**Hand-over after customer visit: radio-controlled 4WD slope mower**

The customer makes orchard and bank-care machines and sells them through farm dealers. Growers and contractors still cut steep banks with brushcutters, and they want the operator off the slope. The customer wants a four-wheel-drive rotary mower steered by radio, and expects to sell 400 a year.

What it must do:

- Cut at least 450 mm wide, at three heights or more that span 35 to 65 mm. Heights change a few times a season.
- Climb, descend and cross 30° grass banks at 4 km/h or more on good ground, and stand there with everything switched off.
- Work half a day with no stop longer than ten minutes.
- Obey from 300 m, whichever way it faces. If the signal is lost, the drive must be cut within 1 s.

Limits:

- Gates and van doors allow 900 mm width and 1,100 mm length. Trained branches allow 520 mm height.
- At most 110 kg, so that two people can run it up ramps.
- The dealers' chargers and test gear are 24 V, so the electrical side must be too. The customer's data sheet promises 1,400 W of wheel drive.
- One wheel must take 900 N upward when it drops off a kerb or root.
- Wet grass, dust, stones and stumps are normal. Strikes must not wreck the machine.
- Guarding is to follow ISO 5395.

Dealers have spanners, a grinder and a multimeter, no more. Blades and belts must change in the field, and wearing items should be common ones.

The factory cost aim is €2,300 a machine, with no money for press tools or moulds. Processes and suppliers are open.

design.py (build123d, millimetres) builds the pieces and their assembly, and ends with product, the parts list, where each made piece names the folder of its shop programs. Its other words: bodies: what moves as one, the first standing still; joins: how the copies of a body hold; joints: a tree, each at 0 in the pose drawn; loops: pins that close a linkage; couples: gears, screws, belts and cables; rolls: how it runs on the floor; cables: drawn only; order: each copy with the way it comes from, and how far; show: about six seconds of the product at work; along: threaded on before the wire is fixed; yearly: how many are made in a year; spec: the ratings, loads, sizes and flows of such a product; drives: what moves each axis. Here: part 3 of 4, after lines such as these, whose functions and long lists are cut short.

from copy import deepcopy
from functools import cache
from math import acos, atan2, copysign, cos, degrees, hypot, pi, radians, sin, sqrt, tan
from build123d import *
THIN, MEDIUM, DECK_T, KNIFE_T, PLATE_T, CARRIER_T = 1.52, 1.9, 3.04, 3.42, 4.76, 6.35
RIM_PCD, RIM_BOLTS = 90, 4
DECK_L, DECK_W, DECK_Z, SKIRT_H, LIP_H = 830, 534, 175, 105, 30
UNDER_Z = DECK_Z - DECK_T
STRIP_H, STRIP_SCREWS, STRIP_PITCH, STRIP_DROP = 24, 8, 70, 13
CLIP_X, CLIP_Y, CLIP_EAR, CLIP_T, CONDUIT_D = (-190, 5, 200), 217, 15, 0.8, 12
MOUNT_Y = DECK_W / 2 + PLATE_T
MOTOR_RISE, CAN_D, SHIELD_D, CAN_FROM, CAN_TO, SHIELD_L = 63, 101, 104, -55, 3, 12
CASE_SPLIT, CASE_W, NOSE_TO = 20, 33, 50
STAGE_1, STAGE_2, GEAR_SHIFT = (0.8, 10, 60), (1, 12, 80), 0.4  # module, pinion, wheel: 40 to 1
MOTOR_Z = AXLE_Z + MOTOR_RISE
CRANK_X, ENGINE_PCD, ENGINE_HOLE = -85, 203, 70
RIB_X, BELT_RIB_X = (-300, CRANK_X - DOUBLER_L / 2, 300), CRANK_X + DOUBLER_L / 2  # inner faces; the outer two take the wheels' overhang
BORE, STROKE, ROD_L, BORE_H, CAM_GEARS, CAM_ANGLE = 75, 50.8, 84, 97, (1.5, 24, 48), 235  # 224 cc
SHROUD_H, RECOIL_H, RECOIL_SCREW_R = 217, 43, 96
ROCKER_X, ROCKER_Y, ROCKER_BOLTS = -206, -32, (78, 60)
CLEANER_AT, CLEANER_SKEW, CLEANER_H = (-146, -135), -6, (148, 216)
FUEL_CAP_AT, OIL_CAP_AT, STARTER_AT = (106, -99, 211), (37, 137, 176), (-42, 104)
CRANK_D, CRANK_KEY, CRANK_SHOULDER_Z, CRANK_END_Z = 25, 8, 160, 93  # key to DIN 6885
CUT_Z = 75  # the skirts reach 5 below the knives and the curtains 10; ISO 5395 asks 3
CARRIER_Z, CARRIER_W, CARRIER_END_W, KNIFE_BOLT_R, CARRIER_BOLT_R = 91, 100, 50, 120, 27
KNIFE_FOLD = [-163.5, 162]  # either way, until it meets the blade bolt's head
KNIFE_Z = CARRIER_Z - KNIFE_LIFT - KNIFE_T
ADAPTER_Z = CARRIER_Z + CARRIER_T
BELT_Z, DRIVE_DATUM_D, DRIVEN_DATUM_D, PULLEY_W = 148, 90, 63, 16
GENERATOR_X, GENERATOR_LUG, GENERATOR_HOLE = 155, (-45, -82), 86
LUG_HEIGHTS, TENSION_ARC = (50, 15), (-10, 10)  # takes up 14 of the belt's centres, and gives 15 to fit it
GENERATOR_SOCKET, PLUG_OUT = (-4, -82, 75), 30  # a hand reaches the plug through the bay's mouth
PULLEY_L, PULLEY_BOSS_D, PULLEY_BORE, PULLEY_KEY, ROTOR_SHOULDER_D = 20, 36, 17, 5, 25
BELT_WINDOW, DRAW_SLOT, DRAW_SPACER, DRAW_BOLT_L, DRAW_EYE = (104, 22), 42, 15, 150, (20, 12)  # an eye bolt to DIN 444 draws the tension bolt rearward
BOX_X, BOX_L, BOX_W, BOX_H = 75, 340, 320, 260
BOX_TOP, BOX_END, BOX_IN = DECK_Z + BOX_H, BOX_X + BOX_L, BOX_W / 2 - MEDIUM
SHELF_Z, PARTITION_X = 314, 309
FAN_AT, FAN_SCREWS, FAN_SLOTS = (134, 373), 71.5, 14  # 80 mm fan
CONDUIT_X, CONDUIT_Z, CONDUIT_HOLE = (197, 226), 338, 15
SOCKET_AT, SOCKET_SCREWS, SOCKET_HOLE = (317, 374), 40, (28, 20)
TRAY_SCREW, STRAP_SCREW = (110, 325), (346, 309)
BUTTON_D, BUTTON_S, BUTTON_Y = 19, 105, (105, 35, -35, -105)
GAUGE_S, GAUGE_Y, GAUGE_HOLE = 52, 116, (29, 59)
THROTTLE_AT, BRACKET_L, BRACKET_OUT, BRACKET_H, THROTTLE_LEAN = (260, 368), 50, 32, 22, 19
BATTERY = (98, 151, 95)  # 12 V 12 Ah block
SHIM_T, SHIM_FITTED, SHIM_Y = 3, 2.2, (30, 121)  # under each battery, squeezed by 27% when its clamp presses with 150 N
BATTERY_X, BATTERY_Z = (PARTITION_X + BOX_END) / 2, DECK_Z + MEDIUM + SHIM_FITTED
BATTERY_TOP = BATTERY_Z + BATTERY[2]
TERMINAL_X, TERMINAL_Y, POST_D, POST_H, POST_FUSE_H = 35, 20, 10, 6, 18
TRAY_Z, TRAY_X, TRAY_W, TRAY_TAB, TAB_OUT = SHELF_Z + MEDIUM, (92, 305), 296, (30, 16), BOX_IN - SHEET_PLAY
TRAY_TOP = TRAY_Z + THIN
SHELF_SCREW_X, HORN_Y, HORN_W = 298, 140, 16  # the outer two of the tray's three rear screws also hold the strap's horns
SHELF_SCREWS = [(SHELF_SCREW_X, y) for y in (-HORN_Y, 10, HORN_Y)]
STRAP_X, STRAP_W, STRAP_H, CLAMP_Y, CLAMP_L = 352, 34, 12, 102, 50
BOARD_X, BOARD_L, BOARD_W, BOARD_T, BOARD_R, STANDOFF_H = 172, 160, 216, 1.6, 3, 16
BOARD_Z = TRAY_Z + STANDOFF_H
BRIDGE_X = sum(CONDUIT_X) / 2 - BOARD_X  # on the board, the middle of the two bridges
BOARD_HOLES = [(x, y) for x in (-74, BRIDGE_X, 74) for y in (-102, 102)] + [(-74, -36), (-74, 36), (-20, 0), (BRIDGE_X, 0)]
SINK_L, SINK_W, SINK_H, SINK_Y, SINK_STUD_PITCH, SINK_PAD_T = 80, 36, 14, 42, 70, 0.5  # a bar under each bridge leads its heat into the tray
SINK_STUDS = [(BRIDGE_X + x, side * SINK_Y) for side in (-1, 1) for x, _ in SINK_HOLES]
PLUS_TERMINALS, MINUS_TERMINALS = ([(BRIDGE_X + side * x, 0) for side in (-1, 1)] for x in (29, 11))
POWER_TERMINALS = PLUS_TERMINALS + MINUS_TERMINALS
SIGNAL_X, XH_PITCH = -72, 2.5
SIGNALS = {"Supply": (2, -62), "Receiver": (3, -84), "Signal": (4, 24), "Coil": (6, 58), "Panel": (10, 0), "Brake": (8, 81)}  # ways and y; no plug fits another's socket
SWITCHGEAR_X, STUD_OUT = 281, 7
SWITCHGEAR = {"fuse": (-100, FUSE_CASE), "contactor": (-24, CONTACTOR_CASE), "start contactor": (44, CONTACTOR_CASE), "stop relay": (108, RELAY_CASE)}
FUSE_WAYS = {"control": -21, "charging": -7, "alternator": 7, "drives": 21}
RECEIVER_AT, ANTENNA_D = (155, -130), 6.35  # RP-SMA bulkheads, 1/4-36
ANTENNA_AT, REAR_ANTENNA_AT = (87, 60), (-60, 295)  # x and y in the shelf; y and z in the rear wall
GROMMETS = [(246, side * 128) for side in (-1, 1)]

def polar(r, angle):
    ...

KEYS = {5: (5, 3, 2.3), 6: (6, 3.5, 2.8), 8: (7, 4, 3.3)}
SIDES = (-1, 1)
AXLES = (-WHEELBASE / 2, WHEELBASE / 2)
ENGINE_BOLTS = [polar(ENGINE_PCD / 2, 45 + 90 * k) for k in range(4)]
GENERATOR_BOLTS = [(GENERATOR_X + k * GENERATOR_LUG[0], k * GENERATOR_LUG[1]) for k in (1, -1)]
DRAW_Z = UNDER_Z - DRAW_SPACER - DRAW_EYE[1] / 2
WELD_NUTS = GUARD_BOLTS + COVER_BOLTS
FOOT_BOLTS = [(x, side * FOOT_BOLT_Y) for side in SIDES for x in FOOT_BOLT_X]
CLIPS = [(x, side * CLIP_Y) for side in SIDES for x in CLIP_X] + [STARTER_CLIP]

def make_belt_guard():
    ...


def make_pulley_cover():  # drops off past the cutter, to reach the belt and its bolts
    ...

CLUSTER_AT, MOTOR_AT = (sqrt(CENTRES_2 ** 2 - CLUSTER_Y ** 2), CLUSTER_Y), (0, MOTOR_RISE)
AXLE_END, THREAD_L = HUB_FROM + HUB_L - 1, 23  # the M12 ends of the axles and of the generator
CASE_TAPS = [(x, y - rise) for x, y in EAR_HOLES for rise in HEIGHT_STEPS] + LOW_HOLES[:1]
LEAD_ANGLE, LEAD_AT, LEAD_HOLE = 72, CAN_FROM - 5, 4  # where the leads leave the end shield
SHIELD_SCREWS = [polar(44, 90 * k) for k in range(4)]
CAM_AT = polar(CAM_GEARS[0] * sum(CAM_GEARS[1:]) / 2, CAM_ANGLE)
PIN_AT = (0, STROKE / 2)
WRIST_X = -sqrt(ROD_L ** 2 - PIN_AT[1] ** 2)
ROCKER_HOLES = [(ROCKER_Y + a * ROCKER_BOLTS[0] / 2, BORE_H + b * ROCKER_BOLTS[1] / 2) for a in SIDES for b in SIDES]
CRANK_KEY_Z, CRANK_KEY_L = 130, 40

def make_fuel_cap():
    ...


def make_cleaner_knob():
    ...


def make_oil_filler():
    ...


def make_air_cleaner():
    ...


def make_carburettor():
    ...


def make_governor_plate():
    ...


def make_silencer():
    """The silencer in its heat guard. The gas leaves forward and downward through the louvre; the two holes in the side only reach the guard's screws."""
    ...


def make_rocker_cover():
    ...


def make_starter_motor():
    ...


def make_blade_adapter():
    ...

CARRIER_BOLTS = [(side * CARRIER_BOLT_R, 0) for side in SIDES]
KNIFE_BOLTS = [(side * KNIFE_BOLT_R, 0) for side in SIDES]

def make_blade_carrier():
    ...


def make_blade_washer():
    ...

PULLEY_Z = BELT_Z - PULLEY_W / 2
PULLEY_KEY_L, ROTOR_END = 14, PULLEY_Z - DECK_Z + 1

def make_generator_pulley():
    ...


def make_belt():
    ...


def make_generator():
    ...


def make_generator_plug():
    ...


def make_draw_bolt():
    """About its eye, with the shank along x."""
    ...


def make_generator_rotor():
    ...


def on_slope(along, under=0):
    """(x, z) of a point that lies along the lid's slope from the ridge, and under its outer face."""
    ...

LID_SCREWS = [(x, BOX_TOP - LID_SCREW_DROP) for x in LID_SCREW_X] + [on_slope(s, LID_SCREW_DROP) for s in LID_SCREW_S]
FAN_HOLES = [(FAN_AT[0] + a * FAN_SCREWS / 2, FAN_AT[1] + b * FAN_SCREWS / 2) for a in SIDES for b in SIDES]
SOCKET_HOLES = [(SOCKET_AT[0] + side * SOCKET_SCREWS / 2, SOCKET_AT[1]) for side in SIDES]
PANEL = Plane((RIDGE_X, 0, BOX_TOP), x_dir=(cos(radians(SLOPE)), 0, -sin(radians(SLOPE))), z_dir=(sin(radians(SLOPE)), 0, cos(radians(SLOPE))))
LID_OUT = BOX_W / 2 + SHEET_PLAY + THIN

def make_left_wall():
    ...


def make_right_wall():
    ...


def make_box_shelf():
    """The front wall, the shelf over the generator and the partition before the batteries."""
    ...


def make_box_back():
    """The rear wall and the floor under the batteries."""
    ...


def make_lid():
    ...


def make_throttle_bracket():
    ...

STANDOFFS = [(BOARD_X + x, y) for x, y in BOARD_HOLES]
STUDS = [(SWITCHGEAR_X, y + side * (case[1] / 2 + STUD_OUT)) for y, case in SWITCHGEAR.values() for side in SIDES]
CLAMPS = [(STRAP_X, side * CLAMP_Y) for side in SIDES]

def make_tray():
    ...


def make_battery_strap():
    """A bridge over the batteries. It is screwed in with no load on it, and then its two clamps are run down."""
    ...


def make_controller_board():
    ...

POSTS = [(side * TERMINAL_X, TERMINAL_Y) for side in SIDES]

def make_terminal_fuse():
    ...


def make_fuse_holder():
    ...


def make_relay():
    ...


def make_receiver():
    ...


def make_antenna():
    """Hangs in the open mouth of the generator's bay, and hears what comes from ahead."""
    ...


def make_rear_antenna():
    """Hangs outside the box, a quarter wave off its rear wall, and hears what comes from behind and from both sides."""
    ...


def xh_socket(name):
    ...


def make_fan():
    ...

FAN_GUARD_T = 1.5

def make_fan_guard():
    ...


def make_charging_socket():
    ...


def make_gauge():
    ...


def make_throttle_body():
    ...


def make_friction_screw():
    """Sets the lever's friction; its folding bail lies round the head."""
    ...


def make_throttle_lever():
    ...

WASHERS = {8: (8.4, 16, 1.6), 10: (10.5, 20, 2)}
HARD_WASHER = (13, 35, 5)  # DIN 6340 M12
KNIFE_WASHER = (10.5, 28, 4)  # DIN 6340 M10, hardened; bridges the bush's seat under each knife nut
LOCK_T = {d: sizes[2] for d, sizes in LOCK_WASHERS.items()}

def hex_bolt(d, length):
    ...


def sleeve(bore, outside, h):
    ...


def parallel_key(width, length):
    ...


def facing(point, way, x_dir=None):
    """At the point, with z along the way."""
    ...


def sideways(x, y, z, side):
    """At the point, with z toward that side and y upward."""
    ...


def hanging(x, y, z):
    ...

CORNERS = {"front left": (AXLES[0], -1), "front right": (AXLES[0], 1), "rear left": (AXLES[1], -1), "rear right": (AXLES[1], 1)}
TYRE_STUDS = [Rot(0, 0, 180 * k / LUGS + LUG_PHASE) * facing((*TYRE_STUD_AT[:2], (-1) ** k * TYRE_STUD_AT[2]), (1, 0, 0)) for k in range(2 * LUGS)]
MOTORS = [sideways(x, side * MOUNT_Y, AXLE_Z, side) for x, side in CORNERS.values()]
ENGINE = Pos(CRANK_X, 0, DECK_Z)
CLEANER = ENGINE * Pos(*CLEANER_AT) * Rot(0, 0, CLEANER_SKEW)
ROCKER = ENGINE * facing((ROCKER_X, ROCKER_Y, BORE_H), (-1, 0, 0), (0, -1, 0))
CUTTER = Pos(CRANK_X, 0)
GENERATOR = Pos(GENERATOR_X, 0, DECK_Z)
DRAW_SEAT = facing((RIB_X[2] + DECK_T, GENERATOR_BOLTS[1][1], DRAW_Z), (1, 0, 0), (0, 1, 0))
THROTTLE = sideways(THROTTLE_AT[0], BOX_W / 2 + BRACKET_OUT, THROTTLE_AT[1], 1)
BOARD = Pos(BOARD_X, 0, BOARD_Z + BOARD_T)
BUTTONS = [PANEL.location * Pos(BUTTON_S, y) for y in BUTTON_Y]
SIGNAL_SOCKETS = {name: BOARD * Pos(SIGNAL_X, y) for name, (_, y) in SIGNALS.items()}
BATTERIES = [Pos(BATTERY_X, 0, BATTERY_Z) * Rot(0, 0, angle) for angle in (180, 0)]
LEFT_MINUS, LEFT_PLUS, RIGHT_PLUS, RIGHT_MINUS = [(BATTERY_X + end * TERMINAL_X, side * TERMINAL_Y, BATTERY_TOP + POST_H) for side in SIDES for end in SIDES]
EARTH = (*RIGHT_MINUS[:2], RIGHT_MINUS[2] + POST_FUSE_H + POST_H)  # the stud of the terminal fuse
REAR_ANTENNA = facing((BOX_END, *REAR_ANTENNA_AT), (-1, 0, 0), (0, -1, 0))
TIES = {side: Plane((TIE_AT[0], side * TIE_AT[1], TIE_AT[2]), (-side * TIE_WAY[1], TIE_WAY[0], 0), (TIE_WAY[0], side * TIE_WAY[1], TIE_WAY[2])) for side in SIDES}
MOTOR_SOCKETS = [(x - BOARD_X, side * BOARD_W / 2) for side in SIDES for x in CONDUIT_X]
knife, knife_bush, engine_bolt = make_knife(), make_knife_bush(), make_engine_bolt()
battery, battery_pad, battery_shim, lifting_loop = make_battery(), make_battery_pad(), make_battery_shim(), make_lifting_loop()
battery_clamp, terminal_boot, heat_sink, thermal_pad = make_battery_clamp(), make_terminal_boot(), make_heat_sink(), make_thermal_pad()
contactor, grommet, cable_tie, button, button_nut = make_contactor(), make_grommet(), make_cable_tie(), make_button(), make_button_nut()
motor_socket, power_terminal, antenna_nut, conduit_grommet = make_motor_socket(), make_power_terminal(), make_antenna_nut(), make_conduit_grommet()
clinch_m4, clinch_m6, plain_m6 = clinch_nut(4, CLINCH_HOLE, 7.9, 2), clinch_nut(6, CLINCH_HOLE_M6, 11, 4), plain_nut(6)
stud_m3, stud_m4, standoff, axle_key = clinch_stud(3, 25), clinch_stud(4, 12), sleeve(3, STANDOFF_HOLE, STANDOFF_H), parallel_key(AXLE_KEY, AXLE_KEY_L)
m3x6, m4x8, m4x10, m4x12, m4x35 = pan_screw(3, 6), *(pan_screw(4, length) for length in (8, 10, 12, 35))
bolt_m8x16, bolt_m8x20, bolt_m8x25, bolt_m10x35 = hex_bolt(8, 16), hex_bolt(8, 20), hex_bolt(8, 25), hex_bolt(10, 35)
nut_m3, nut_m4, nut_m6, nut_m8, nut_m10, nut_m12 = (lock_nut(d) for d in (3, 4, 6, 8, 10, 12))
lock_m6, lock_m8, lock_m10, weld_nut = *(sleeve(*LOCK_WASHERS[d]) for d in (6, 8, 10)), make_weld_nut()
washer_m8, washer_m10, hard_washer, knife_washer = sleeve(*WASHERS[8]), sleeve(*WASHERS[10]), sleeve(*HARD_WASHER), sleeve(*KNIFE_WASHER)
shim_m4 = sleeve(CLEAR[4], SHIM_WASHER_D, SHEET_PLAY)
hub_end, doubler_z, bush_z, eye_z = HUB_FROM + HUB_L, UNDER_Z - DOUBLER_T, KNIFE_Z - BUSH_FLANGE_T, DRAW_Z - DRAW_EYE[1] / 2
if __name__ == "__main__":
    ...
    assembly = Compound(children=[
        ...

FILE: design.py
        ENGINE * Pos(*FUEL_CAP_AT) * make_fuel_cap(),  # Fuel cap-1
        ENGINE * make_oil_filler(),  # Oil filler-1
        CLEANER * make_air_cleaner(),  # Air cleaner-1
        CLEANER * Pos(2, -3, CLEANER_H[1]) * make_cleaner_knob(),  # Cleaner knob-1
        ENGINE * make_carburettor(),  # Carburettor-1
        ENGINE * make_governor_plate(),  # Governor plate-1
        ENGINE * make_silencer(),  # Silencer-1
        ROCKER * make_rocker_cover(),  # Rocker cover-1
        ENGINE * Pos(*STARTER_AT) * make_starter_motor(),  # Starter motor-1
        *[ENGINE * Pos(*polar(RECOIL_SCREW_R, 60 + 120 * k), SHROUD_H + 6) * engine_bolt for k in range(3)],  # Engine screw
        *[ENGINE * facing((ROCKER_X - 3, y, z), (-1, 0, 0)) * engine_bolt for y, z in ROCKER_HOLES],  # Engine screw
        *[CLEANER * sideways(x, -24, BORE_H, -1) * engine_bolt for x in (-39, 3)],  # Engine screw
        *[hanging(CRANK_X + x, y, doubler_z) * lock_m8 for x, y in ENGINE_BOLTS],  # Doubler washer
        *[hanging(CRANK_X + x, y, doubler_z - LOCK_T[8]) * bolt_m8x25 for x, y in ENGINE_BOLTS],  # Engine bolt

        CUTTER * Pos(CRANK_D / 2 - KEYS[CRANK_KEY][1], 0, CRANK_KEY_Z) * parallel_key(CRANK_KEY, CRANK_KEY_L),  # Crank key-1
        CUTTER * Pos(0, 0, ADAPTER_Z) * make_blade_adapter(),  # Blade adapter-1
        CUTTER * Pos(0, 0, CARRIER_Z) * make_blade_carrier(),  # Blade carrier-1
        *[CUTTER * Rot(0, 0, angle) * Pos(KNIFE_BOLT_R, 0, CUT_Z) * knife for angle in (180, 0)],  # Knife
        *[CUTTER * Pos(x, y, bush_z) * knife_bush for x, y in KNIFE_BOLTS],  # Knife bush
        *[CUTTER * hanging(x, y, bush_z) * bolt_m10x35 for x, y in KNIFE_BOLTS],  # Knife bolt
        *[CUTTER * Pos(x, y, ADAPTER_Z) * knife_washer for x, y in KNIFE_BOLTS],  # Knife washer
        *[CUTTER * Pos(x, y, ADAPTER_Z + KNIFE_WASHER[2]) * nut_m10 for x, y in KNIFE_BOLTS],  # Knife nut
        *[CUTTER * hanging(x, y, CARRIER_Z) * lock_m8 for x, y in CARRIER_BOLTS],  # Carrier washer
        *[CUTTER * hanging(x, y, CARRIER_Z - LOCK_T[8]) * bolt_m8x20 for x, y in CARRIER_BOLTS],  # Carrier bolt
        CUTTER * hanging(0, 0, CARRIER_Z) * make_blade_washer(),  # Blade washer-1
        CUTTER * hanging(0, 0, CARRIER_Z - CARRIER_T) * lock_m10,  # Blade lock washer-1
        CUTTER * hanging(0, 0, CARRIER_Z - CARRIER_T - LOCK_T[10]) * bolt_m10x35,  # Blade bolt-1

        GENERATOR * make_generator(),  # Generator-1
        GENERATOR * make_generator_rotor(),  # Generator rotor-1
        Pos(*GENERATOR_BOLTS[0], DECK_Z + LUG_HEIGHTS[0]) * hex_bolt(10, 70),  # Pivot bolt-1
        hanging(*GENERATOR_BOLTS[0], UNDER_Z) * washer_m10,  # Generator washer-1
        hanging(*GENERATOR_BOLTS[0], UNDER_Z - WASHERS[10][2]) * nut_m10,  # Pivot nut-1
        hanging(*GENERATOR_BOLTS[1], UNDER_Z) * sleeve(*WASHERS[10][:2], DRAW_SPACER),  # Draw spacer-1
        Pos(*GENERATOR_BOLTS[1], DRAW_Z) * make_draw_bolt(),  # Draw bolt-1
        DRAW_SEAT * washer_m10,  # Draw washer-1
        DRAW_SEAT * Pos(0, 0, WASHERS[10][2]) * nut_m10,  # Draw nut-1
        hanging(*GENERATOR_BOLTS[1], eye_z) * lock_m10,  # Tension washer-1
        hanging(*GENERATOR_BOLTS[1], eye_z - LOCK_T[10]) * hex_bolt(10, 45),  # Tension bolt-1
        GENERATOR * Pos(*GENERATOR_SOCKET) * make_generator_plug(),  # Generator plug-1
        Pos(GENERATOR_X + PULLEY_BORE / 2 - KEYS[PULLEY_KEY][1], 0, PULLEY_Z + PULLEY_L / 2) * parallel_key(PULLEY_KEY, PULLEY_KEY_L),  # Pulley key-1
        Pos(GENERATOR_X, 0, PULLEY_Z) * make_generator_pulley(),  # Generator pulley-1
        hanging(GENERATOR_X, 0, PULLEY_Z) * hard_washer,  # Pulley washer-1
        hanging(GENERATOR_X, 0, PULLEY_Z - HARD_WASHER[2]) * nut_m12,  # Pulley nut-1
        CUTTER * Pos(0, 0, BELT_Z) * make_belt(),  # Belt-1
        Pos(0, 0, UNDER_Z) * make_belt_guard(),  # Belt guard-1
        Pos(0, 0, UNDER_Z) * make_pulley_cover(),  # Pulley cover-1
        *[hanging(x, y, UNDER_Z - THIN) * lock_m8 for x, y in WELD_NUTS],  # Guard washer
        *[hanging(x, y, UNDER_Z - THIN - LOCK_T[8]) * bolt_m8x16 for x, y in WELD_NUTS],  # Guard bolt
        *[Pos(x, y, DECK_Z) * weld_nut for x, y in WELD_NUTS],  # Guard nut

        make_left_wall(),  # Left wall-1
        make_right_wall(),  # Right wall-1
        make_box_shelf(),  # Box shelf-1
        make_box_back(),  # Box back-1
        make_lid(),  # Lid-1
        Pos(THROTTLE_AT[0], BOX_W / 2, THROTTLE_AT[1]) * make_throttle_bracket(),  # Throttle bracket-1
        THROTTLE * make_throttle_body(),  # Throttle body-1
        THROTTLE * make_friction_screw(),  # Friction screw-1
        THROTTLE * Rot(0, 0, THROTTLE_LEAN) * make_throttle_lever(),  # Throttle lever-1
        THROTTLE * hanging(0, 0, -MEDIUM) * lock_m6,  # Throttle washer-1
        THROTTLE * hanging(0, 0, -MEDIUM - LOCK_T[6]) * hex_bolt(6, 16),  # Throttle bolt-1
        *[Pos(x, y, DECK_Z + MEDIUM) * washer_m8 for x, y in FOOT_BOLTS],  # Foot washer
        *[Pos(x, y, DECK_Z + MEDIUM + WASHERS[8][2]) * bolt_m8x20 for x, y in FOOT_BOLTS],  # Foot bolt
        *[hanging(x, y, UNDER_Z) * nut_m8 for x, y in FOOT_BOLTS],  # Foot nut
        *[sideways(x, side * BOX_IN, z, -side) * clinch_m4 for side in SIDES for x, z in LID_SCREWS],  # Wall nut
        *[sideways(x, side * BOX_W / 2, z, side) * shim_m4 for side in SIDES for x, z in LID_SCREWS],  # Lid shim
        *[sideways(x, side * LID_OUT, z, side) * m4x8 for side in SIDES for x, z in LID_SCREWS],  # Lid screw
        *[Pos(x, y, SHELF_Z) * grommet for x, y in GROMMETS],  # Grommet
        *[hanging(x, y, SHELF_Z) * clinch_m4 for x, y in SHELF_SCREWS],  # Shelf nut
        *[sideways(x, side * BOX_IN, CONDUIT_Z, side) * conduit_grommet for side in SIDES for x in CONDUIT_X],  # Conduit grommet
        *[plane.location * cable_tie for plane in TIES.values()],  # Cable tie

        *[b * battery for b in BATTERIES],  # Battery
        *[b * Pos(0, BATTERY[1] / 2) * lifting_loop for b in BATTERIES],  # Lifting loop
        Pos(*RIGHT_MINUS) * make_terminal_fuse(),  # Terminal fuse-1
        *[Pos(x, y, z - POST_H) * terminal_boot for x, y, z in (LEFT_MINUS, LEFT_PLUS, RIGHT_PLUS, EARTH)],  # Terminal boot
        *[sideways(BATTERY_X, side * BOX_IN, BATTERY_TOP - BATTERY[2] / 2, -side) * battery_pad for side in SIDES],  # Battery pad
        *[Pos(BATTERY_X, side * y, DECK_Z + MEDIUM) * battery_shim for side in SIDES for y in SHIM_Y],  # Battery shim
        Pos(STRAP_X, 0, TRAY_TOP) * make_battery_strap(),  # Battery strap-1
        *[Pos(x, y, BATTERY_TOP) * battery_clamp for x, y in CLAMPS],  # Battery clamp
        *[hanging(x, y, TRAY_TOP) * clinch_m6 for x, y in CLAMPS],  # Clamp nut
        *[Pos(x, y, TRAY_TOP + MEDIUM) * plain_m6 for x, y in CLAMPS],  # Clamp lock nut
        *[sideways(STRAP_SCREW[0], side * (TAB_OUT - MEDIUM), STRAP_SCREW[1], -side) * clinch_m4 for side in SIDES],  # Strap nut
        Pos(0, 0, TRAY_Z) * make_tray(),  # Tray-1
        *[sideways(TRAY_SCREW[0], side * (TAB_OUT - THIN), TRAY_SCREW[1], -side) * clinch_m4 for side in SIDES],  # Tray nut
        *[sideways(x, side * TAB_OUT, z, side) * shim_m4 for x, z in (TRAY_SCREW, STRAP_SCREW) for side in SIDES],  # Tab shim
        *[sideways(x, side * BOX_W / 2, z, side) * m4x8 for x, z in (TRAY_SCREW, STRAP_SCREW) for side in SIDES],  # Wall screw
        *[Pos(x, y, TRAY_TOP + MEDIUM * (abs(y) == HORN_Y)) * m4x10 for x, y in SHELF_SCREWS],  # Shelf screw
        *[Pos(x, y, TRAY_Z) * standoff for x, y in STANDOFFS],  # Standoff
        *[Pos(BOARD_X + x, y, TRAY_Z) * stud_m3 for x, y in SINK_STUDS],  # Sink stud
        *[Pos(BOARD_X + BRIDGE_X, side * SINK_Y, TRAY_TOP) * heat_sink for side in SIDES],  # Heat sink
        *[Pos(BOARD_X + BRIDGE_X, side * SINK_Y, TRAY_TOP + SINK_H) * thermal_pad for side in SIDES],  # Thermal pad
        *[BOARD * Pos(x, y) * nut_m3 for x, y in SINK_STUDS],  # Sink nut
        *[Pos(x, y, TRAY_Z) * stud_m4 for x, y in STUDS],  # Stud
        *[Pos(x, y, TRAY_TOP + 3) * nut_m4 for x, y in STUDS],  # Stud nut
        Pos(BOARD_X, 0, BOARD_Z) * make_controller_board(),  # Controller board-1
        *[BOARD * Pos(x, y) * m3x6 for x, y in BOARD_HOLES],  # Board screw
        *[BOARD * Pos(x, y) * Rot(0, 0, 180 * (y < 0)) * motor_socket for x, y in MOTOR_SOCKETS],  # Motor socket

        *[BOARD * Pos(x, y) * power_terminal for x, y in POWER_TERMINALS],  # Power terminal
        SIGNAL_SOCKETS["Supply"] * xh_socket("Supply"),  # Supply socket-1
        SIGNAL_SOCKETS["Receiver"] * xh_socket("Receiver"),  # Receiver socket-1
        SIGNAL_SOCKETS["Signal"] * xh_socket("Signal"),  # Signal socket-1
        SIGNAL_SOCKETS["Coil"] * xh_socket("Coil"),  # Coil socket-1
        SIGNAL_SOCKETS["Panel"] * xh_socket("Panel"),  # Panel socket-1
        SIGNAL_SOCKETS["Brake"] * xh_socket("Brake"),  # Brake socket-1
        Pos(SWITCHGEAR_X, SWITCHGEAR["fuse"][0], TRAY_TOP) * make_fuse_holder(),  # Fuse holder-1
        *[Pos(SWITCHGEAR_X, SWITCHGEAR[name][0], TRAY_TOP) * contactor for name in ("contactor", "start contactor")],  # Contactor
        Pos(SWITCHGEAR_X, SWITCHGEAR["stop relay"][0], TRAY_TOP) * make_relay(),  # Relay-1
        Pos(*RECEIVER_AT, TRAY_TOP) * make_receiver(),  # Receiver-1
        Pos(*ANTENNA_AT, SHELF_Z) * make_antenna(),  # Antenna-1
        REAR_ANTENNA * make_rear_antenna(),  # Rear antenna-1
        *[place * Pos(0, 0, MEDIUM) * antenna_nut for place in (Pos(*ANTENNA_AT, SHELF_Z), REAR_ANTENNA)],  # Antenna nut
        sideways(FAN_AT[0], BOX_IN, FAN_AT[1], -1) * make_fan(),  # Fan-1
        *[sideways(x, BOX_W / 2, z, 1) * m4x35 for x, z in FAN_HOLES],  # Fan screw
        sideways(FAN_AT[0], BOX_IN - 25, FAN_AT[1], -1) * make_fan_guard(),  # Fan guard-1
        *[sideways(x, BOX_IN - 25 - FAN_GUARD_T, z, -1) * nut_m4 for x, z in FAN_HOLES],  # Fan nut
        sideways(SOCKET_AT[0], -BOX_W / 2, SOCKET_AT[1], -1) * make_charging_socket(),  # Charging socket-1
        *[sideways(x, -BOX_W / 2 - 3, z, -1) * m4x12 for x, z in SOCKET_HOLES],  # Socket screw
        *[sideways(x, -BOX_IN, z, 1) * nut_m4 for x, z in SOCKET_HOLES],  # Socket nut
        PANEL.location * Pos(GAUGE_S, GAUGE_Y) * make_gauge(),  # Gauge-1
        BUTTONS[0] * button,  # Stop button-1
        BUTTONS[1] * button,  # Start button-1
        BUTTONS[2] * button,  # Speed button-1
        BUTTONS[3] * button,  # Power button-1
        *[place * Pos(0, 0, -THIN) * button_nut for place in BUTTONS],  # Button nut
    ])


# ---------------------------------------------------------------- the product

def made(folder, material, finish, **more):
    return {"folder": folder, "material": material, "finish": finish, **more}


def bought(name, finish, material, grams, **more):
    return {"bought": name, "finish": finish, "material": material, "grams": grams, **more}


def standard(name, finish="zinc steel"):
    return {"bought": name, "finish": finish}


def thread(male, d, pitch, a, b):
    return {"male": male, "d": d, "pitch": pitch, "from": list(a), "to": list(b)}


S235, DC01, C45, ALLOY, STEEL = "mild steel S235", "steel DC01", "steel C45", "aluminium A380", "steel"
BLACK, RED, PLASTIC, CAST = "#26282d paint", "#d01226 paint", "#2b2d31 plastic", "aluminium"
GEARMOTOR = "DC motor 24 V 350 W with 40:1 spur gearbox, 75 rpm, 20 mm keyed axle, its face tapped M8 for three mounting heights, built-in spring-applied brake 1.5 N m with a coil of 72 ohms"
PETROL_ENGINE = "petrol engine, four-stroke OHV motor of 224 cc, vertical shaft, rope and 12 V electric start, 1.5 l tank"
ALTERNATOR = "alternator 28 V 1500 W with rectifier, regulator and keyed 75 A output socket"
WHEEL, LEVER = "wheel 3.50-6, lug tyre with 22 screwed-in steel studs, on a steel rim", "throttle control with friction lever"
TENSION_EAR = (-GENERATOR_LUG[0], -GENERATOR_LUG[1])

PIECES = {
    "Deck": made("deck", S235, BLACK),
    "Motor plate": made("motor_plate", S235, BLACK),
    "Engine doubler": made("engine_doubler", S235, BLACK),
    "Cross rib": made("cross_rib", S235, BLACK),
    "Belt rib": made("belt_rib", S235, BLACK),
    "Belt guard": made("belt_guard", DC01, BLACK),
    "Pulley cover": made("pulley_cover", DC01, BLACK),
    "Curtain": made("curtain", "rubber NR", "black rubber"),
    "Clamp strip": made("clamp_strip", S235, BLACK),
    "Wheel hub": made("wheel_hub", C45, "zinc steel"),
    "Blade adapter": made("blade_adapter", C45, "zinc steel"),
    "Blade carrier": made("blade_carrier", "structural steel S355", BLACK),
    "Knife": made("knife", "alloy steel 42CrMo4", "dark grey paint"),
    "Knife bush": made("knife_bush", C45, "blackened steel"),
    "Blade washer": made("blade_washer", "alloy steel 42CrMo4", "zinc steel"),
    "Generator pulley": made("generator_pulley", C45, "zinc steel"),
    "Left wall": made("left_wall", DC01, RED),
    "Right wall": made("right_wall", DC01, RED),
    "Box shelf": made("box_shelf", DC01, RED),
    "Box back": made("box_back", DC01, RED),
    "Lid": made("lid", DC01, RED),
    "Throttle bracket": made("throttle_bracket", DC01, RED),
    "Tray": made("tray", "galvanised steel DX51D", "zinc steel"),
    "Battery strap": made("battery_strap", "galvanised steel DX51D", "zinc steel"),
    "Battery pad": made("battery_pad", "foam", "black foam"),
    "Battery shim": made("battery_shim", "foam", "black foam"),
    "Controller board": made("controller_board", "FR4", "green plastic"),
    "Heat sink": made("heat_sink", "aluminium 6061-T6", "aluminium"),
    "Thermal pad": made("thermal_pad", "silicone", "grey rubber"),

    "Gear case": bought(GEARMOTOR, CAST, ALLOY, 420, threads=[thread(False, 8, 1.25, (x, y, 0), (x, y, 14)) for x, y in CASE_TAPS]),
    "Gear cover": bought(GEARMOTOR, CAST, ALLOY, 360),
    "Motor can": bought(GEARMOTOR, "#131417 paint", STEEL, 420),
    "Motor magnet": bought(GEARMOTOR, "dark grey plastic", "ferrite", 82),
    "End shield": bought(GEARMOTOR, CAST, ALLOY, 110),
    "Shield screw": bought(GEARMOTOR, "brass", STEEL, 0.5),
    "Armature": bought(GEARMOTOR, "copper", STEEL, 1150),
    "Brake body": bought(GEARMOTOR, STEEL, STEEL, 300),
    "Brake plate": bought(GEARMOTOR, STEEL, STEEL, 67),
    "Brake disc": bought(GEARMOTOR, STEEL, STEEL, 40),
    "Brush plate": bought(GEARMOTOR, "brown plastic", "phenolic laminate", 25),
    "Cluster gear": bought(GEARMOTOR, STEEL, STEEL, 118),
    "Output shaft": bought(GEARMOTOR, STEEL, STEEL, 730, threads=[thread(True, 12, 1.75, (0, 0, AXLE_END), (0, 0, AXLE_END + THREAD_L))]),
    "Brush end bearing": bought(GEARMOTOR, STEEL, STEEL, 12),
    "Pinion bearing": bought(GEARMOTOR, STEEL, STEEL, 22),
    "Inner output bearing": bought(GEARMOTOR, STEEL, STEEL, 45),
    "Outer output bearing": bought(GEARMOTOR, STEEL, STEEL, 80),
    "Shaft seal": bought(GEARMOTOR, "black rubber", "rubber NBR", 4),
    "Rim": bought(WHEEL, "#131417 paint", STEEL, 1150),
    "Tyre": bought(WHEEL, "#303236 rubber", "rubber NR", 2100),
    "Tyre stud": bought(WHEEL, STEEL, STEEL, 2.6),

    "Crankcase": bought(PETROL_ENGINE, CAST, ALLOY, 4900, threads=[thread(False, 8, 1.25, (x, y, 0), (x, y, 17)) for x, y in ENGINE_BOLTS]),
    "Crankshaft": bought(PETROL_ENGINE, STEEL, STEEL, 1950, threads=[thread(False, 10, 1.5, (0, 0, CRANK_END_Z - DECK_Z), (0, 0, CRANK_END_Z - DECK_Z + 35))]),
    "Flywheel": bought(PETROL_ENGINE, "#3a3d44 paint", "cast iron", 2600),
    "Connecting rod": bought(PETROL_ENGINE, CAST, ALLOY, 120),
    "Piston": bought(PETROL_ENGINE, CAST, ALLOY, 260),
    "Camshaft": bought(PETROL_ENGINE, STEEL, STEEL, 450),
    "Shroud": bought(PETROL_ENGINE, PLASTIC, "PP", 420),
    "Recoil starter": bought(PETROL_ENGINE, PLASTIC, "PA6", 420),
    "Starter handle": bought(PETROL_ENGINE, PLASTIC, "PP", 30),
    "Fuel tank": bought(PETROL_ENGINE, PLASTIC, "HDPE", 380),
    "Fuel cap": bought(PETROL_ENGINE, PLASTIC, "PA6", 40),
    "Oil filler": bought(PETROL_ENGINE, PLASTIC, "PA6", 60),
    "Air cleaner": bought(PETROL_ENGINE, PLASTIC, "PP", 350),
    "Cleaner knob": bought(PETROL_ENGINE, PLASTIC, "PP", 10),
    "Carburettor": bought(PETROL_ENGINE, CAST, ALLOY, 300),
    "Governor plate": bought(PETROL_ENGINE, "zinc steel", STEEL, 220),
    "Silencer": bought(PETROL_ENGINE, "#1d1e22 paint", STEEL, 900),
    "Rocker cover": bought(PETROL_ENGINE, CAST, ALLOY, 130),
    "Starter motor": bought(PETROL_ENGINE, "#1d1e22 paint", STEEL, 1000),
    "Engine screw": bought(PETROL_ENGINE, "zinc steel", STEEL, 3),
    "Generator": bought(ALTERNATOR, CAST, ALLOY, 2700, threads=[thread(False, 10, 1.5, (*TENSION_EAR, 0), (*TENSION_EAR, LUG_HEIGHTS[1]))]),
    "Generator rotor": bought(ALTERNATOR, STEEL, STEEL, 2300, threads=[thread(True, 12, 1.75, (0, 0, ROTOR_END), (0, 0, ROTOR_END - THREAD_L))]),
    "Generator plug": bought("keyed and latched two-pole plug 75 A", "grey plastic", "PC", 45),
    "Belt": bought("V-belt XPZ 722", "black rubber", "rubber CR", 50),
    "Throttle body": bought(LEVER, PLASTIC, "PA6", 70, threads=[thread(False, 6, 1, (0, 0, 0), (0, 0, 15))]),
    "Friction screw": bought(LEVER, "chrome", STEEL, 5),
    "Throttle lever": bought(LEVER, PLASTIC, "PA6", 25),

    "Battery": bought("sealed lead-acid traction battery 12 V 12 Ah, M5 terminals", PLASTIC, "ABS", 3900,
                      threads=[thread(False, 5, 0.8, (x, y, BATTERY[2] + POST_H), (x, y, BATTERY[2] - 4)) for x, y in POSTS]),
    "Lifting loop": bought("self-adhesive battery lifting loop, polyester webbing 25 x 1", "black fabric", "fabric", 9),
    "Terminal fuse": bought("insulated battery terminal fuse 58 V 150 A, M5", PLASTIC, "PA6-GF30 V0", 25, threads=[thread(True, 5, 0.8, (0, 0, 0), (0, 0, -8))]),
    "Terminal boot": bought("push-on insulating boot for an M5 battery terminal", "black rubber", "rubber EPDM", 3),
    "Battery clamp": bought("clamping screw M6 x 50 with a 24 mm swivel pad", "zinc steel", STEEL, 18, threads=[thread(True, 6, 1, (0, 0, 8), (0, 0, 8 + CLAMP_L))]),
    "Fuse holder": bought("four-way fuse holder 58 V with fuses of 100 A, 70 A, 15 A and 3 A", PLASTIC, "PA6-GF30 V0", 120),
    "Contactor": bought("DC contactor 150 A, coil 24 V 4 W", "grey plastic", "PA6-GF30 V0", 210),
    "Relay": bought("changeover relay 80 A, coil 24 V 2 W", PLASTIC, "PA6-GF30 V0", 60),
    "Receiver": bought("radio receiver 2.4 GHz 5 V, 500 m, with two antenna ports and failsafe, on its adhesive pad", PLASTIC, "ABS", 18),
    **{name: bought(f"{kind} antenna 2.4 GHz on an RP-SMA bulkhead", PLASTIC, "TPE", grams, threads=[thread(True, ANTENNA_D, 0.706, (0, 0, 0), (0, 0, 8))])
       for name, kind, grams in (("Antenna", "stub", 8), ("Rear antenna", "weatherproof right-angle", 12))},
    "Antenna nut": bought("RP-SMA panel nut 1/4-36", "brass", "brass", 0.5, threads=[thread(False, ANTENNA_D, 0.706, (0, 0, 0), (0, 0, 2.4))]),
    "Motor socket": bought("XT60PW board socket with its keyed plug, 60 A", "yellow plastic", "PA6", 10),
    "Power terminal": bought("solder-in screw terminal M5, 85 A", "brass", "brass", 8),
    **{name + " socket": bought(f"JST XH {ways}-way board socket with its keyed plug", "white plastic", "PA6", ways / 4) for name, (ways, _) in SIGNALS.items()},
    "Fan": bought("fan 80 x 25, 24 V 2 W", PLASTIC, "PBT-GF30", 85),
    "Fan guard": bought("finger guard for an 80 mm fan", "zinc steel", STEEL, 16),
    "Charging socket": bought("panel charging socket 24 V 10 A with flap", PLASTIC, "PA6", 22),
    "Gauge": bought("snap-in battery gauge 24 V", PLASTIC, "ABS", 22),
    **{name + " button": bought(f"{kind} 19 mm, 24 V 5 A, IP65", finish, "stainless steel 304", 22, threads=[thread(True, BUTTON_D, 1, (0, 0, 0), (0, 0, -16))])
       for name, kind, finish in (("Stop", "latching stop button", "#8c1420 paint"), ("Start", "push button", "#1f8a45 paint"), ("Speed", "latching speed button", "chrome"), ("Power", "latching power switch", "chrome"))},
    "Button nut": bought("panel nut M19 x 1", "chrome", "brass", 4, threads=[thread(False, BUTTON_D, 1, (0, 0, 0), (0, 0, -3))]),
    "Grommet": bought("rubber grommet 15 x 19", "black rubber", "rubber EPDM", 1),
    "Conduit grommet": bought("rubber grommet 12 x 15", "black rubber", "rubber EPDM", 1),
    "Cable tie": bought("cable tie 3.6 x 150", "black plastic", "PA6", 0.5),
    "Saddle clip": bought("saddle clip for 12 mm conduit", "chrome", "stainless steel 304", 4),
    **{name + " shim": bought("self-adhesive nylon washer 4.5 x 10 x 0.5", PLASTIC, "PA6", 0.04) for name in ("Lid", "Tab")},

    "Draw bolt": bought("eye bolt DIN 444 LB M10 x 150", "zinc steel", STEEL, 98, threads=[thread(True, 10, 1.5, (20, 0, 0), (DRAW_BOLT_L, 0, 0))]),
    "Draw spacer": bought("steel spacer 10.5 x 20 x 15", "zinc steel", STEEL, 27),
    **{name + " washer": bought("hardened washer DIN 6340 M12", "zinc steel", STEEL, 33) for name in ("Axle", "Pulley")},
    "Knife washer": bought("hardened washer DIN 6340 M10", "zinc steel", STEEL, 17),
    "Axle key": bought("parallel key DIN 6885 A 6 x 6 x 36", STEEL, C45, 10),
    "Pulley key": bought("parallel key DIN 6885 A 5 x 5 x 14", STEEL, C45, 3),
    "Crank key": bought("parallel key DIN 6885 A 8 x 7 x 40", STEEL, C45, 17),
    "Guard nut": bought("hexagon weld nut DIN 929 M8", "zinc steel", STEEL, 6, threads=[thread(False, 8, 1.25, (0, 0, -0.9), (0, 0, 5.6))]),
    **{name + " washer": bought(f"ribbed lock washer DIN 9250 M{d}", "zinc steel", "spring steel", grams)
       for d, grams, names in ((6, 0.3, ["Throttle"]), (8, 0.5, ["Mount", "Doubler", "Carrier", "Guard"]), (10, 0.9, ["Blade lock", "Tension"])) for name in names},
    # The M3 and M4 screws in standoffs and clinch nuts have a nylon locking patch, which their names leave out
    **{name: standard(size) for size, names in {
        "ISO4762 M6x20": ["Strip screw"], "ISO4762 M8x16": ["Upper motor screw"], "ISO4762 M8x20": ["Lower motor screw"],
        "ISO4017 M6x16": ["Throttle bolt"], "ISO4017 M8x16": ["Guard bolt"], "ISO4017 M8x20": ["Rim bolt", "Carrier bolt"], "ISO4017 M8x25": ["Engine bolt"],
        "ISO4017 M10x45": ["Tension bolt"], "ISO4017 M10x35": ["Knife bolt", "Blade bolt"], "ISO4017 M10x70": ["Pivot bolt"],
        "ISO7045 M3x6": ["Board screw"], "ISO7045 M4x8": ["Lid screw", "Wall screw"], "ISO7045 M4x10": ["Clip screw", "Shelf screw"], "ISO7045 M4x12": ["Socket screw"], "ISO7045 M4x35": ["Fan screw"],
        "ISO4032 M6": ["Clamp lock nut"], "ISO10511 M3": ["Sink nut"], "ISO10511 M4": ["Stud nut", "Fan nut", "Socket nut", "Clip nut"], "ISO7040 M6": ["Strip nut"], "ISO7040 M8": ["Foot nut"],
        "ISO7040 M10": ["Knife nut", "Pivot nut", "Draw nut"], "ISO7040 M12": ["Axle nut", "Pulley nut"],
        "ISO7089 M8": ["Foot washer"], "ISO7089 M10": ["Generator washer", "Draw washer"],
        "CLINCH M4": ["Wall nut", "Strap nut", "Tray nut", "Shelf nut"], "CLINCH M6": ["Clamp nut"],
        "STANDOFF M3x16": ["Standoff"], "STUD M3x25": ["Sink stud"], "STUD M4x12": ["Stud"]}.items() for name in names},
    "Rim nut": standard("ISO7040 M8", "brass"),
    "Foot bolt": standard("ISO4017 M8x20", "blackened steel"),
}


def copies(name, count, first=1):
    return [f"{name}-{k}" for k in range(first, first + count)]


def share(name, each, k):
    """The copies that belong to the corner, side or end number k."""
    return copies(name, each, each * k + 1)


def put(names, way=None, travel=40):
    names = [names] if isinstance(names, str) else names
    return {"put": names, "from": list(way), "travel": travel} if way else {"put": names}


def unit(name, k=0, **each):
    """All parts of one bought unit."""
    return [copy for piece, entry in PIECES.items() if entry.get("bought") == name for copy in share(piece, each.get(piece.replace(" ", "_"), 1), k)]


def cable(d, finish, *stations):
    """Stations are points, or a point and a direction; a bare point takes its direction from its neighbours."""
    points = [Vector(s if len(s) == 3 else s[0]) for s in stations]
    chords = [(b - a).normalized() for a, b in zip(points, points[1:])]
    ways = [Vector(s[1]) if len(s) == 2 else a + b for s, a, b in zip(stations, [chords[0], *chords], [*chords, chords[-1]])]
    return {"d": d, "finish": finish, "through": [["chassis", list(p), list(w.normalized())] for p, w in zip(points, ways)]}


TOP, BOTTOM, REAR, FRONT, RIGHT, LEFT = (0, 0, 1), (0, 0, -1), (1, 0, 0), (-1, 0, 0), (0, 1, 0), (0, -1, 0)
OUT_OF_PANEL, INTO_PANEL = tuple(PANEL.z_dir), tuple(-PANEL.z_dir)
BUTTON_NAMES = ("Stop", "Start", "Speed", "Power")

# Bodies, joints, gearing and drives
BODIES = {"chassis": ["Deck-1"]}
JOINTS, COUPLES, DRIVES = [], [], []
for k, (corner, motor) in enumerate(zip(CORNERS, MOTORS)):
    wheel, cluster, rotor = (f"{corner} {part}" for part in ("wheel", "cluster", "armature"))
    BODIES[wheel] = [f"{name}-{k + 1}" for name in ("Output shaft", "Axle key", "Wheel hub", "Rim", "Tyre", "Axle washer", "Axle nut")] + share("Tyre stud", len(TYRE_STUDS), k) + share("Rim bolt", RIM_BOLTS, k) + share("Rim nut", RIM_BOLTS, k)
    BODIES[cluster], BODIES[rotor] = [f"Cluster gear-{k + 1}"], [f"Armature-{k + 1}", f"Brake disc-{k + 1}"]
    for name, at in ((wheel, (0, 0)), (cluster, CLUSTER_AT), (rotor, MOTOR_AT)):
        JOINTS.append({"name": name, "type": "hinge", "on": "chassis", "moves": name, "at": list((motor * Pos(*at, CASE_SPLIT)).position), "axis": LEFT})
    COUPLES += [{"follows": cluster, "drive": wheel, "ratio": -STAGE_2[2] / STAGE_2[1], "between": [f"Cluster gear-{k + 1}", f"Output shaft-{k + 1}"]},
                {"follows": rotor, "drive": cluster, "ratio": -STAGE_1[2] / STAGE_1[1], "between": [f"Armature-{k + 1}", f"Cluster gear-{k + 1}"]}]
    # 350 W at 3000 rpm is 1.11 N m; through 40 to 1 at 0.85 that is 38 N m at 75 rpm, or 4.7 km/h
    DRIVES.append({"joint": wheel, "by": [f"Motor can-{k + 1}", f"Armature-{k + 1}"], "rated": 38, "peak": 75, "speed": 450, "brake": True})

BODIES["cutter"] = ["Crankshaft-1", "Flywheel-1", "Crank key-1", "Blade adapter-1", "Blade carrier-1", "Blade washer-1", "Blade lock washer-1", "Blade bolt-1",
                    *(copy for name in ("Knife bush", "Knife bolt", "Knife washer", "Knife nut", "Carrier washer", "Carrier bolt") for copy in copies(name, 2))]
BODIES["generator"] = ["Generator rotor-1", "Pulley key-1", "Generator pulley-1", "Pulley washer-1", "Pulley nut-1"]
BODIES.update({"rod": ["Connecting rod-1"], "piston": ["Piston-1"], "camshaft": ["Camshaft-1"], "throttle": ["Throttle lever-1"]})
BORE_Z = DECK_Z + BORE_H
WRIST = [CRANK_X + WRIST_X, 0, BORE_Z]
JOINTS += [
    {"name": "cutter", "type": "hinge", "on": "chassis", "moves": "cutter", "at": [CRANK_X, 0, DECK_Z], "axis": BOTTOM},
    {"name": "generator", "type": "hinge", "on": "chassis", "moves": "generator", "at": [GENERATOR_X, 0, DECK_Z], "axis": BOTTOM},
    {"name": "big end", "type": "hinge", "on": "cutter", "moves": "rod", "at": [CRANK_X + PIN_AT[0], PIN_AT[1], BORE_Z], "axis": BOTTOM},
    {"name": "piston", "type": "slide", "on": "chassis", "moves": "piston", "at": WRIST, "axis": REAR},
    {"name": "camshaft", "type": "hinge", "on": "chassis", "moves": "camshaft", "at": [CRANK_X + CAM_AT[0], CAM_AT[1], BORE_Z], "axis": BOTTOM},
    {"name": "throttle", "type": "hinge", "on": "chassis", "moves": "throttle", "at": list((THROTTLE * Pos(0, 0, 18)).position), "axis": LEFT, "range": [-10, 100],
     "holds_by": ["Throttle body-1", "Throttle lever-1"]},
]
for k, (x, y) in enumerate(KNIFE_BOLTS, 1):  # a knife folds back from a stone, and the spin throws it out again
    BODIES[f"knife {k}"] = [f"Knife-{k}"]
    JOINTS.append({"name": f"knife {k}", "type": "hinge", "on": "cutter", "moves": f"knife {k}", "at": [CRANK_X + x, y, KNIFE_Z], "axis": BOTTOM,
                   "range": KNIFE_FOLD, "holds_by": "load"})
COUPLES += [{"follows": "camshaft", "drive": "cutter", "ratio": -CAM_GEARS[1] / CAM_GEARS[2], "between": ["Camshaft-1", "Crankshaft-1"]},
            {"follows": "generator", "drive": "cutter", "between": ["Generator pulley-1", "Blade adapter-1"], "belt": "Belt-1"}]
# At 3000 rpm the knives' tips run at 80 m/s
DRIVES.append({"joint": "cutter", "by": ["Crankcase-1", "Crankshaft-1"], "rated": 13, "peak": 14, "speed": 18000})

# MIG fillets on the deck and tacks on its nuts, TIG stitches in the box
JOINS = [[copy, "Deck-1", "weld"] for copy in (*copies("Motor plate", 4), "Engine doubler-1", *copies("Cross rib", len(RIB_X)), "Belt rib-1", *copies("Guard nut", len(WELD_NUTS)))]
JOINS += [["Engine doubler-1", rib, "weld"] for rib in ("Cross rib-2", "Belt rib-1")]
JOINS += [[panel, wall, "weld"] for panel in ("Box shelf-1", "Box back-1") for wall in ("Left wall-1", "Right wall-1")] + [["Throttle bracket-1", "Right wall-1", "weld"]]
JOINS += [[copy, wall, "press"] for k, wall in enumerate(("Left wall-1", "Right wall-1")) for copy in share("Wall nut", len(LID_SCREWS), k)]
JOINS += [[copy, "Tray-1", "press"] for copy in (*copies("Tray nut", 2), *copies("Standoff", len(STANDOFFS)), *copies("Stud", len(STUDS)), *copies("Sink stud", len(SINK_STUDS)))]
JOINS += [[copy, "Battery strap-1", "press"] for copy in (*copies("Strap nut", 2), *copies("Clamp nut", 2))] + [[copy, "Box shelf-1", "press"] for copy in copies("Shelf nut", len(SHELF_SCREWS))]
JOINS += [[boot, post, "press"] for boot, post in zip(copies("Terminal boot", 4), ("Battery-1", "Battery-1", "Battery-2", "Terminal fuse-1"))]
BOARD_PARTS = [*copies("Motor socket", 4), *copies("Power terminal", len(POWER_TERMINALS)), *(f"{name} socket-1" for name in SIGNALS)]
JOINS += [[copy, "Controller board-1", "solder"] for copy in BOARD_PARTS]
JOINS += [["Receiver-1", "Tray-1", "glue"], ["Battery pad-1", "Left wall-1", "glue"], ["Battery pad-2", "Right wall-1", "glue"]]
JOINS += [[f"Lifting loop-{k}", f"Battery-{k}", "glue"] for k in (1, 2)] + [[copy, "Box back-1", "glue"] for copy in copies("Battery shim", 2 * len(SHIM_Y))]
JOINS += [[copy, wall, "glue"] for k, wall in enumerate(("Left wall-1", "Right wall-1")) for copy in share("Lid shim", len(LID_SCREWS), k)]
JOINS += [[copy, piece, "glue"] for k, piece in enumerate(("Tray-1", "Battery strap-1")) for copy in share("Tab shim", 2, k)]
JOINS += [[copy, wall, "snap"] for k, wall in enumerate(("Left wall-1", "Right wall-1")) for copy in share("Conduit grommet", len(CONDUIT_X), k)]
JOINS += [["Gauge-1", "Lid-1", "snap"], ["Generator plug-1", "Generator-1", "snap"]] + [[copy, "Box shelf-1", "snap"] for copy in copies("Grommet", len(GROMMETS))]

# Order of assembly
OUTWARD = [(0, side, 0) for _, side in CORNERS.values()]
INWARD = [(0, -side, 0) for _, side in CORNERS.values()]
ORDER = [put("Deck-1"), *(put(f"Motor plate-{k + 1}", OUTWARD[k]) for k in range(4)), put("Engine doubler-1", BOTTOM, 120),
         put([*copies("Cross rib", len(RIB_X)), "Belt rib-1"], BOTTOM, 120), put(copies("Guard nut", len(WELD_NUTS)), TOP)]
for k in range(4):
    ORDER += [put(unit(GEARMOTOR, k, Motor_magnet=4, Shield_screw=len(SHIELD_SCREWS)), OUTWARD[k], 90), put(share("Mount washer", 3, k), INWARD[k], 100),
              put([*share("Upper motor screw", 2, k), f"Lower motor screw-{k + 1}"], INWARD[k], 100)]
ORDER += [
    put(unit(PETROL_ENGINE, Engine_screw=9), TOP, 200), put(copies("Doubler washer", 4), BOTTOM), put(copies("Engine bolt", 4), BOTTOM),
    put(unit(ALTERNATOR), TOP, 200), put("Pivot bolt-1", TOP, 80), put(["Generator washer-1", "Draw spacer-1"], BOTTOM), put("Draw bolt-1", FRONT, 60),
    put(["Pivot nut-1", "Tension washer-1"], BOTTOM), put("Tension bolt-1", BOTTOM, 60), put("Draw washer-1", REAR, 60), put("Draw nut-1", REAR, 60),
    put(["Crank key-1", "Pulley key-1"], REAR, 15), put(["Blade adapter-1", "Generator pulley-1"], BOTTOM, 100), put("Pulley washer-1", BOTTOM), put("Pulley nut-1", BOTTOM),
    {"put": ["Belt-1"], "in_place": "wound"},  # an endless belt, passed through the rib and slipped over the pulleys with the generator swung forward
    put(["Belt guard-1", "Pulley cover-1"], BOTTOM, 120), put(copies("Guard washer", len(WELD_NUTS)), BOTTOM), put(copies("Guard bolt", len(WELD_NUTS)), BOTTOM),
    put(copies("Saddle clip", len(CLIPS)), TOP), put(copies("Clip screw", len(CLIPS)), TOP), put(copies("Clip nut", len(CLIPS)), BOTTOM),

    {"group": "board", "steps": [put("Controller board-1"), put(BOARD_PARTS, TOP)]},
    {"group": "tray", "steps": [
        put("Tray-1"), put([*copies("Standoff", len(STANDOFFS)), *copies("Stud", len(STUDS)), *copies("Sink stud", len(SINK_STUDS))], BOTTOM),
        put("Tray nut-1", RIGHT, 10), put("Tray nut-2", LEFT, 10), put("Tab shim-1", LEFT), put("Tab shim-2", RIGHT),
        put(["Fuse holder-1", *copies("Contactor", 2), "Relay-1", "Receiver-1", *copies("Heat sink", 2)], TOP), put([*copies("Stud nut", len(STUDS)), *copies("Thermal pad", 2)], TOP),
        put("@board", TOP, 80), put([*copies("Board screw", len(BOARD_HOLES)), *copies("Sink nut", len(SINK_STUDS))], TOP)]},
    {"group": "strap", "steps": [put("Battery strap-1"), put("Strap nut-1", RIGHT, 10), put("Strap nut-2", LEFT, 10), put("Tab shim-3", LEFT), put("Tab shim-4", RIGHT),
                                 put(copies("Clamp nut", 2), BOTTOM, 10), put(copies("Battery clamp", 2), BOTTOM, 60)]},
    *({"group": f"battery {k}", "steps": [put(f"Battery-{k}"), put(f"Lifting loop-{k}", way, 100)]} for k, way in ((1, LEFT), (2, RIGHT))),
    {"group": "box", "steps": [
        put("Box back-1"), put("Left wall-1", LEFT), put("Box shelf-1", RIGHT, 330), put("Right wall-1", RIGHT), put("Throttle bracket-1", RIGHT),
        put(share("Wall nut", len(LID_SCREWS), 0), RIGHT, 10), put(share("Wall nut", len(LID_SCREWS), 1), LEFT, 10),
        put([*copies("Grommet", len(GROMMETS)), *copies("Shelf nut", len(SHELF_SCREWS))], BOTTOM, 20),
        put(share("Conduit grommet", len(CONDUIT_X), 0), RIGHT, 10), put(share("Conduit grommet", len(CONDUIT_X), 1), LEFT, 10),
        put(share("Lid shim", len(LID_SCREWS), 0), LEFT), put(share("Lid shim", len(LID_SCREWS), 1), RIGHT), put("Antenna-1", BOTTOM), put("Antenna nut-1", TOP),
        {"put": ["@tray"], "path": [[0, 0, 1], [45, 0, 0], [0, 0, 130]]}, put("Wall screw-1", LEFT), put("Wall screw-2", RIGHT),
        put("Battery pad-1", RIGHT), put("Battery pad-2", LEFT), put(copies("Battery shim", 2 * len(SHIM_Y)), TOP), put("@battery 1", TOP, 270), put("@battery 2", TOP, 270),
        put("Rear antenna-1", REAR), put("Antenna nut-2", FRONT, 15), put("Terminal fuse-1", TOP), put(copies("Terminal boot", 4), TOP),
        put("@strap", TOP, 170), put(copies("Shelf screw", len(SHELF_SCREWS)), TOP), put("Wall screw-3", LEFT), put("Wall screw-4", RIGHT), put(copies("Clamp lock nut", 2), TOP),
        {"put": ["Fan-1"], "path": [[0, -6, 0], [0, 0, 110]]}, put(copies("Fan screw", 4), RIGHT), put("Fan guard-1", LEFT, 12), put(copies("Fan nut", 4), LEFT, 12),
        put("Charging socket-1", LEFT), put(copies("Socket screw", 2), LEFT), put(copies("Socket nut", 2), RIGHT, 12),
        put(unit(LEVER), RIGHT), put("Throttle washer-1", LEFT, 20), put("Throttle bolt-1", LEFT, 20)]},
    put("@box", TOP, 300), put(copies("Foot washer", len(FOOT_BOLTS)), TOP), put(copies("Foot bolt", len(FOOT_BOLTS)), TOP), put(copies("Foot nut", len(FOOT_BOLTS)), BOTTOM),
    {"put": ["Generator plug-1"], "path": [[0, -40, 0], [0, 0, -12], [-110, 0, 0]]},
    {"group": "lid", "steps": [put("Lid-1"), put(["Gauge-1", *(f"{name} button-1" for name in BUTTON_NAMES)], OUT_OF_PANEL), put(copies("Button nut", 4), INTO_PANEL)]},
    put("@lid", TOP, 100), put(share("Lid screw", len(LID_SCREWS), 0), LEFT, 12), put(share("Lid screw", len(LID_SCREWS), 1), RIGHT, 12),
]
for k, corner in enumerate(CORNERS):
    ORDER += [{"group": f"{corner} wheel", "steps": [put(unit(WHEEL, k, Tyre_stud=len(TYRE_STUDS))), put(f"Wheel hub-{k + 1}", INWARD[k], 80), put(share("Rim bolt", RIM_BOLTS, k), INWARD[k]), put(share("Rim nut", RIM_BOLTS, k), OUTWARD[k])]},
              put(f"Axle key-{k + 1}", TOP, 15), put(f"@{corner} wheel", OUTWARD[k], 100), put(f"Axle washer-{k + 1}", OUTWARD[k]), put(f"Axle nut-{k + 1}", OUTWARD[k])]
ORDER += [{"put": copies("Cable tie", 2), "in_place": "tied"},
          {"group": "blade", "steps": [put("Blade carrier-1"), put(copies("Knife", 2), BOTTOM), put(copies("Knife bush", 2), BOTTOM), put(copies("Knife bolt", 2), BOTTOM),
                                       put(copies("Knife washer", 2), TOP), put(copies("Knife nut", 2), TOP)]},
          put("@blade", BOTTOM, 60), put(copies("Carrier washer", 2), BOTTOM), put(copies("Carrier bolt", 2), BOTTOM),
          put("Blade washer-1", BOTTOM), put("Blade lock washer-1", BOTTOM), put("Blade bolt-1", BOTTOM)]
for k, way in enumerate((FRONT, REAR)):
    ORDER += [put(f"Curtain-{k + 1}", way), put(f"Clamp strip-{k + 1}", way), put(share("Strip screw", STRIP_SCREWS, k), way), put(share("Strip nut", STRIP_SCREWS, k), (REAR, FRONT)[k], 15)]

# Supply rails
#   24 V battery: two 12 V 12 Ah blocks in series; every return passes the 150 A fuse on the minus post, so a short from any post to the steel opens it; plus goes to the fuse holder
#     the alternator (28 V, 54 A) feeds the battery's side through its own 70 A fuse, and the charging socket (10 A) through the 15 A fuse; both charge at a constant voltage
#   24 V drives: 100 A fuse, contactor, and two pairs of 85 A board terminals; 76 A with all four motors at their rating, 152 A for seconds; 16 mm2, then 2 x 10 mm2 each way
#   24 V brakes: the drives' rail behind the contactor, through the board's 3 A fuse; 1.3 A
#   12 V starter: from the link between the blocks through the start contactor; 80 A, and 150 A as it engages; 16 mm2, and back through the engine's own earth lead
#   24 V control: 3 A fuse, supply plug, power button, the board's 1.5 A fuse; 0.9 A; feeds the gauge, the fan, and the board's 12 V (gate drivers) and 5 V (logic, receiver) converters
#   24 V coils: the control rail through the stop button's break contact; 0.6 A
# Loads and inputs
#   wheel motors: one H-bridge a side, on a heat sink with a thermistor; each motor by its own shunt, changeover relay, XT60 plug and 2 x 2.5 mm2 in a 12 mm conduit; no encoders
#     a shunt reads its motor both ways, and the bridge backs off as soon as either motor passes 38 A, which is the 75 N m peak
#     a relay shorts its motor whenever it is unpowered, which slows the mower before its brakes close
#   brakes: one in each motor, 24 V 8 W, closed by its springs; all four on one low-side switch, by the 8-way plug and 2 x 0.34 mm2 each in the motor's conduit
#     they open only while the contactor is in and the microcontroller drives, so they hold with the sticks at rest, after a stop or a lost signal, switched off, or with the drives' or the controls' fuse blown
#   contactor, start contactor, stop relay: a low-side switch each on the board, by the 6-way plug; ignition: earthed by the stop relay whenever that is unpowered
#   stop button: opens the coil rail, which drops the contactor, shorts the motors, closes the brakes and stops the engine; the microcontroller does the same 0.5 s after the radio falls silent
#   stop, start, speed and power buttons and the gauge: one loom on the 10-way plug, with slack to lift the lid and unplug it
#   receiver: 3-way plug, and a coax to each antenna; fan: 4-way plug
RED_LEAD, BLACK_LEAD, CONDUIT = "red plastic", "black plastic", "#17181b plastic"
SOCKET_Z, POWER_Z = BOARD_Z + BOARD_T + 10, BOARD_Z + BOARD_T + 11
PLUS, MINUS = ([(BOARD_X + x, y, POWER_Z) for x, y in pair] for pair in (PLUS_TERMINALS, MINUS_TERMINALS))
PLUG_X, PLUG_Y, PLUG_Z = GENERATOR_X + GENERATOR_SOCKET[0], GENERATOR_SOCKET[1] - PLUG_OUT, DECK_Z + GENERATOR_SOCKET[2]


def terminal(name, end, way=0):
    """The top of the front (-1) or rear (1) terminal of the fuse holder, a contactor or the relay."""
    y, (_, _, h) = SWITCHGEAR[name]
    return SWITCHGEAR_X + 10 * end, y + way, TRAY_TOP + h + 6


def fuse(name):
    return terminal("fuse", -1, FUSE_WAYS[name])


def out_of_boot(post, dx=0, dy=0):
    """The first two stations of a lead that leaves a battery post."""
    return (post, TOP), ((post[0] + dx, post[1] + dy, post[2] + 16), TOP)


def through_shelf(k, dx, dy, way):
    """Two stations in a grommet of the shelf."""
    x, y = GROMMETS[k]
    return [((x + dx, y + dy, SHELF_Z + 1 + 6 * way[2] * end), way) for end in SIDES]


def into_socket(name, pin=0):
    """The last station of a lead that comes down into its plug."""
    return (BOARD_X + SIGNAL_X, SIGNALS[name][1] + pin * XH_PITCH, SOCKET_Z), BOTTOM


def panel_loom(k):
    """The stations of lead k of the loom, from under the ridge, through its slack, to the plug."""
    y = 3.2 * (2 - k)
    return ((240, y - 50, 424), (-1, -0.8, 0)), ((165, y - 85, 420), (-1, 0.2, -0.1)), ((108, y - 28, 385), (-0.5, 0.8, -1)), into_socket("Panel", 4 - 2 * k)


def behind_panel(along, y, depth):
    x, z = on_slope(along, depth)
    return (x, y, z), INTO_PANEL


def motor_conduits(side):
    y, lying = side * (BOARD_W / 2 + 18), DECK_Z + CONDUIT_D / 2
    out, shield = (0, side, 0), side * (MOUNT_Y + LEAD_AT)
    start = lambda x: [((x, y, CONDUIT_Z), out), ((x, side * (BOX_W / 2 + 2), CONDUIT_Z), out)]
    tied = lambda k: (tuple(TIES[side].from_local_coords((k * side * CONDUIT_D / 2, 0, 0))), tuple(TIES[side].z_dir))
    clips = [((x, side * CLIP_Y, lying), FRONT) for x in CLIP_X[::-1]]
    lead_x, lead_z = polar(SHIELD_D / 2 + 1.5, LEAD_ANGLE)
    (front_x, rear_x), z = (axle - side * lead_x for axle in AXLES), MOTOR_Z + lead_z
    front = [*start(CONDUIT_X[0]), tied(1), ((262, side * 246, 256), (-0.2, -side * 0.1, -1)), clips[0],
             ((105, side * 204, lying), FRONT), clips[1], clips[2], ((-223, side * 219, 195), (-0.95, side * 0.15, 1)), ((-254, side * 218, 264), (-0.85, -side * 0.3, 1))]
    rear = cable(CONDUIT_D, CONDUIT, *start(CONDUIT_X[1]), tied(-1), ((rear_x, shield, z), (0.5, -side * 0.4, -1)))
    if side > 0:
        return [cable(CONDUIT_D, CONDUIT, *front, ((front_x, shield, z + 3), (-1, 0, -0.6))), rear]
    bare = (front_x + 11, shield, z + 11), (-1, 0, 0.1)  # on the left the conduit ends short of the motor
    return [cable(CONDUIT_D, CONDUIT, *front, bare), cable(4, RED_LEAD, bare, ((front_x - 3, shield, z), (-0.3, 0, -1))), rear]
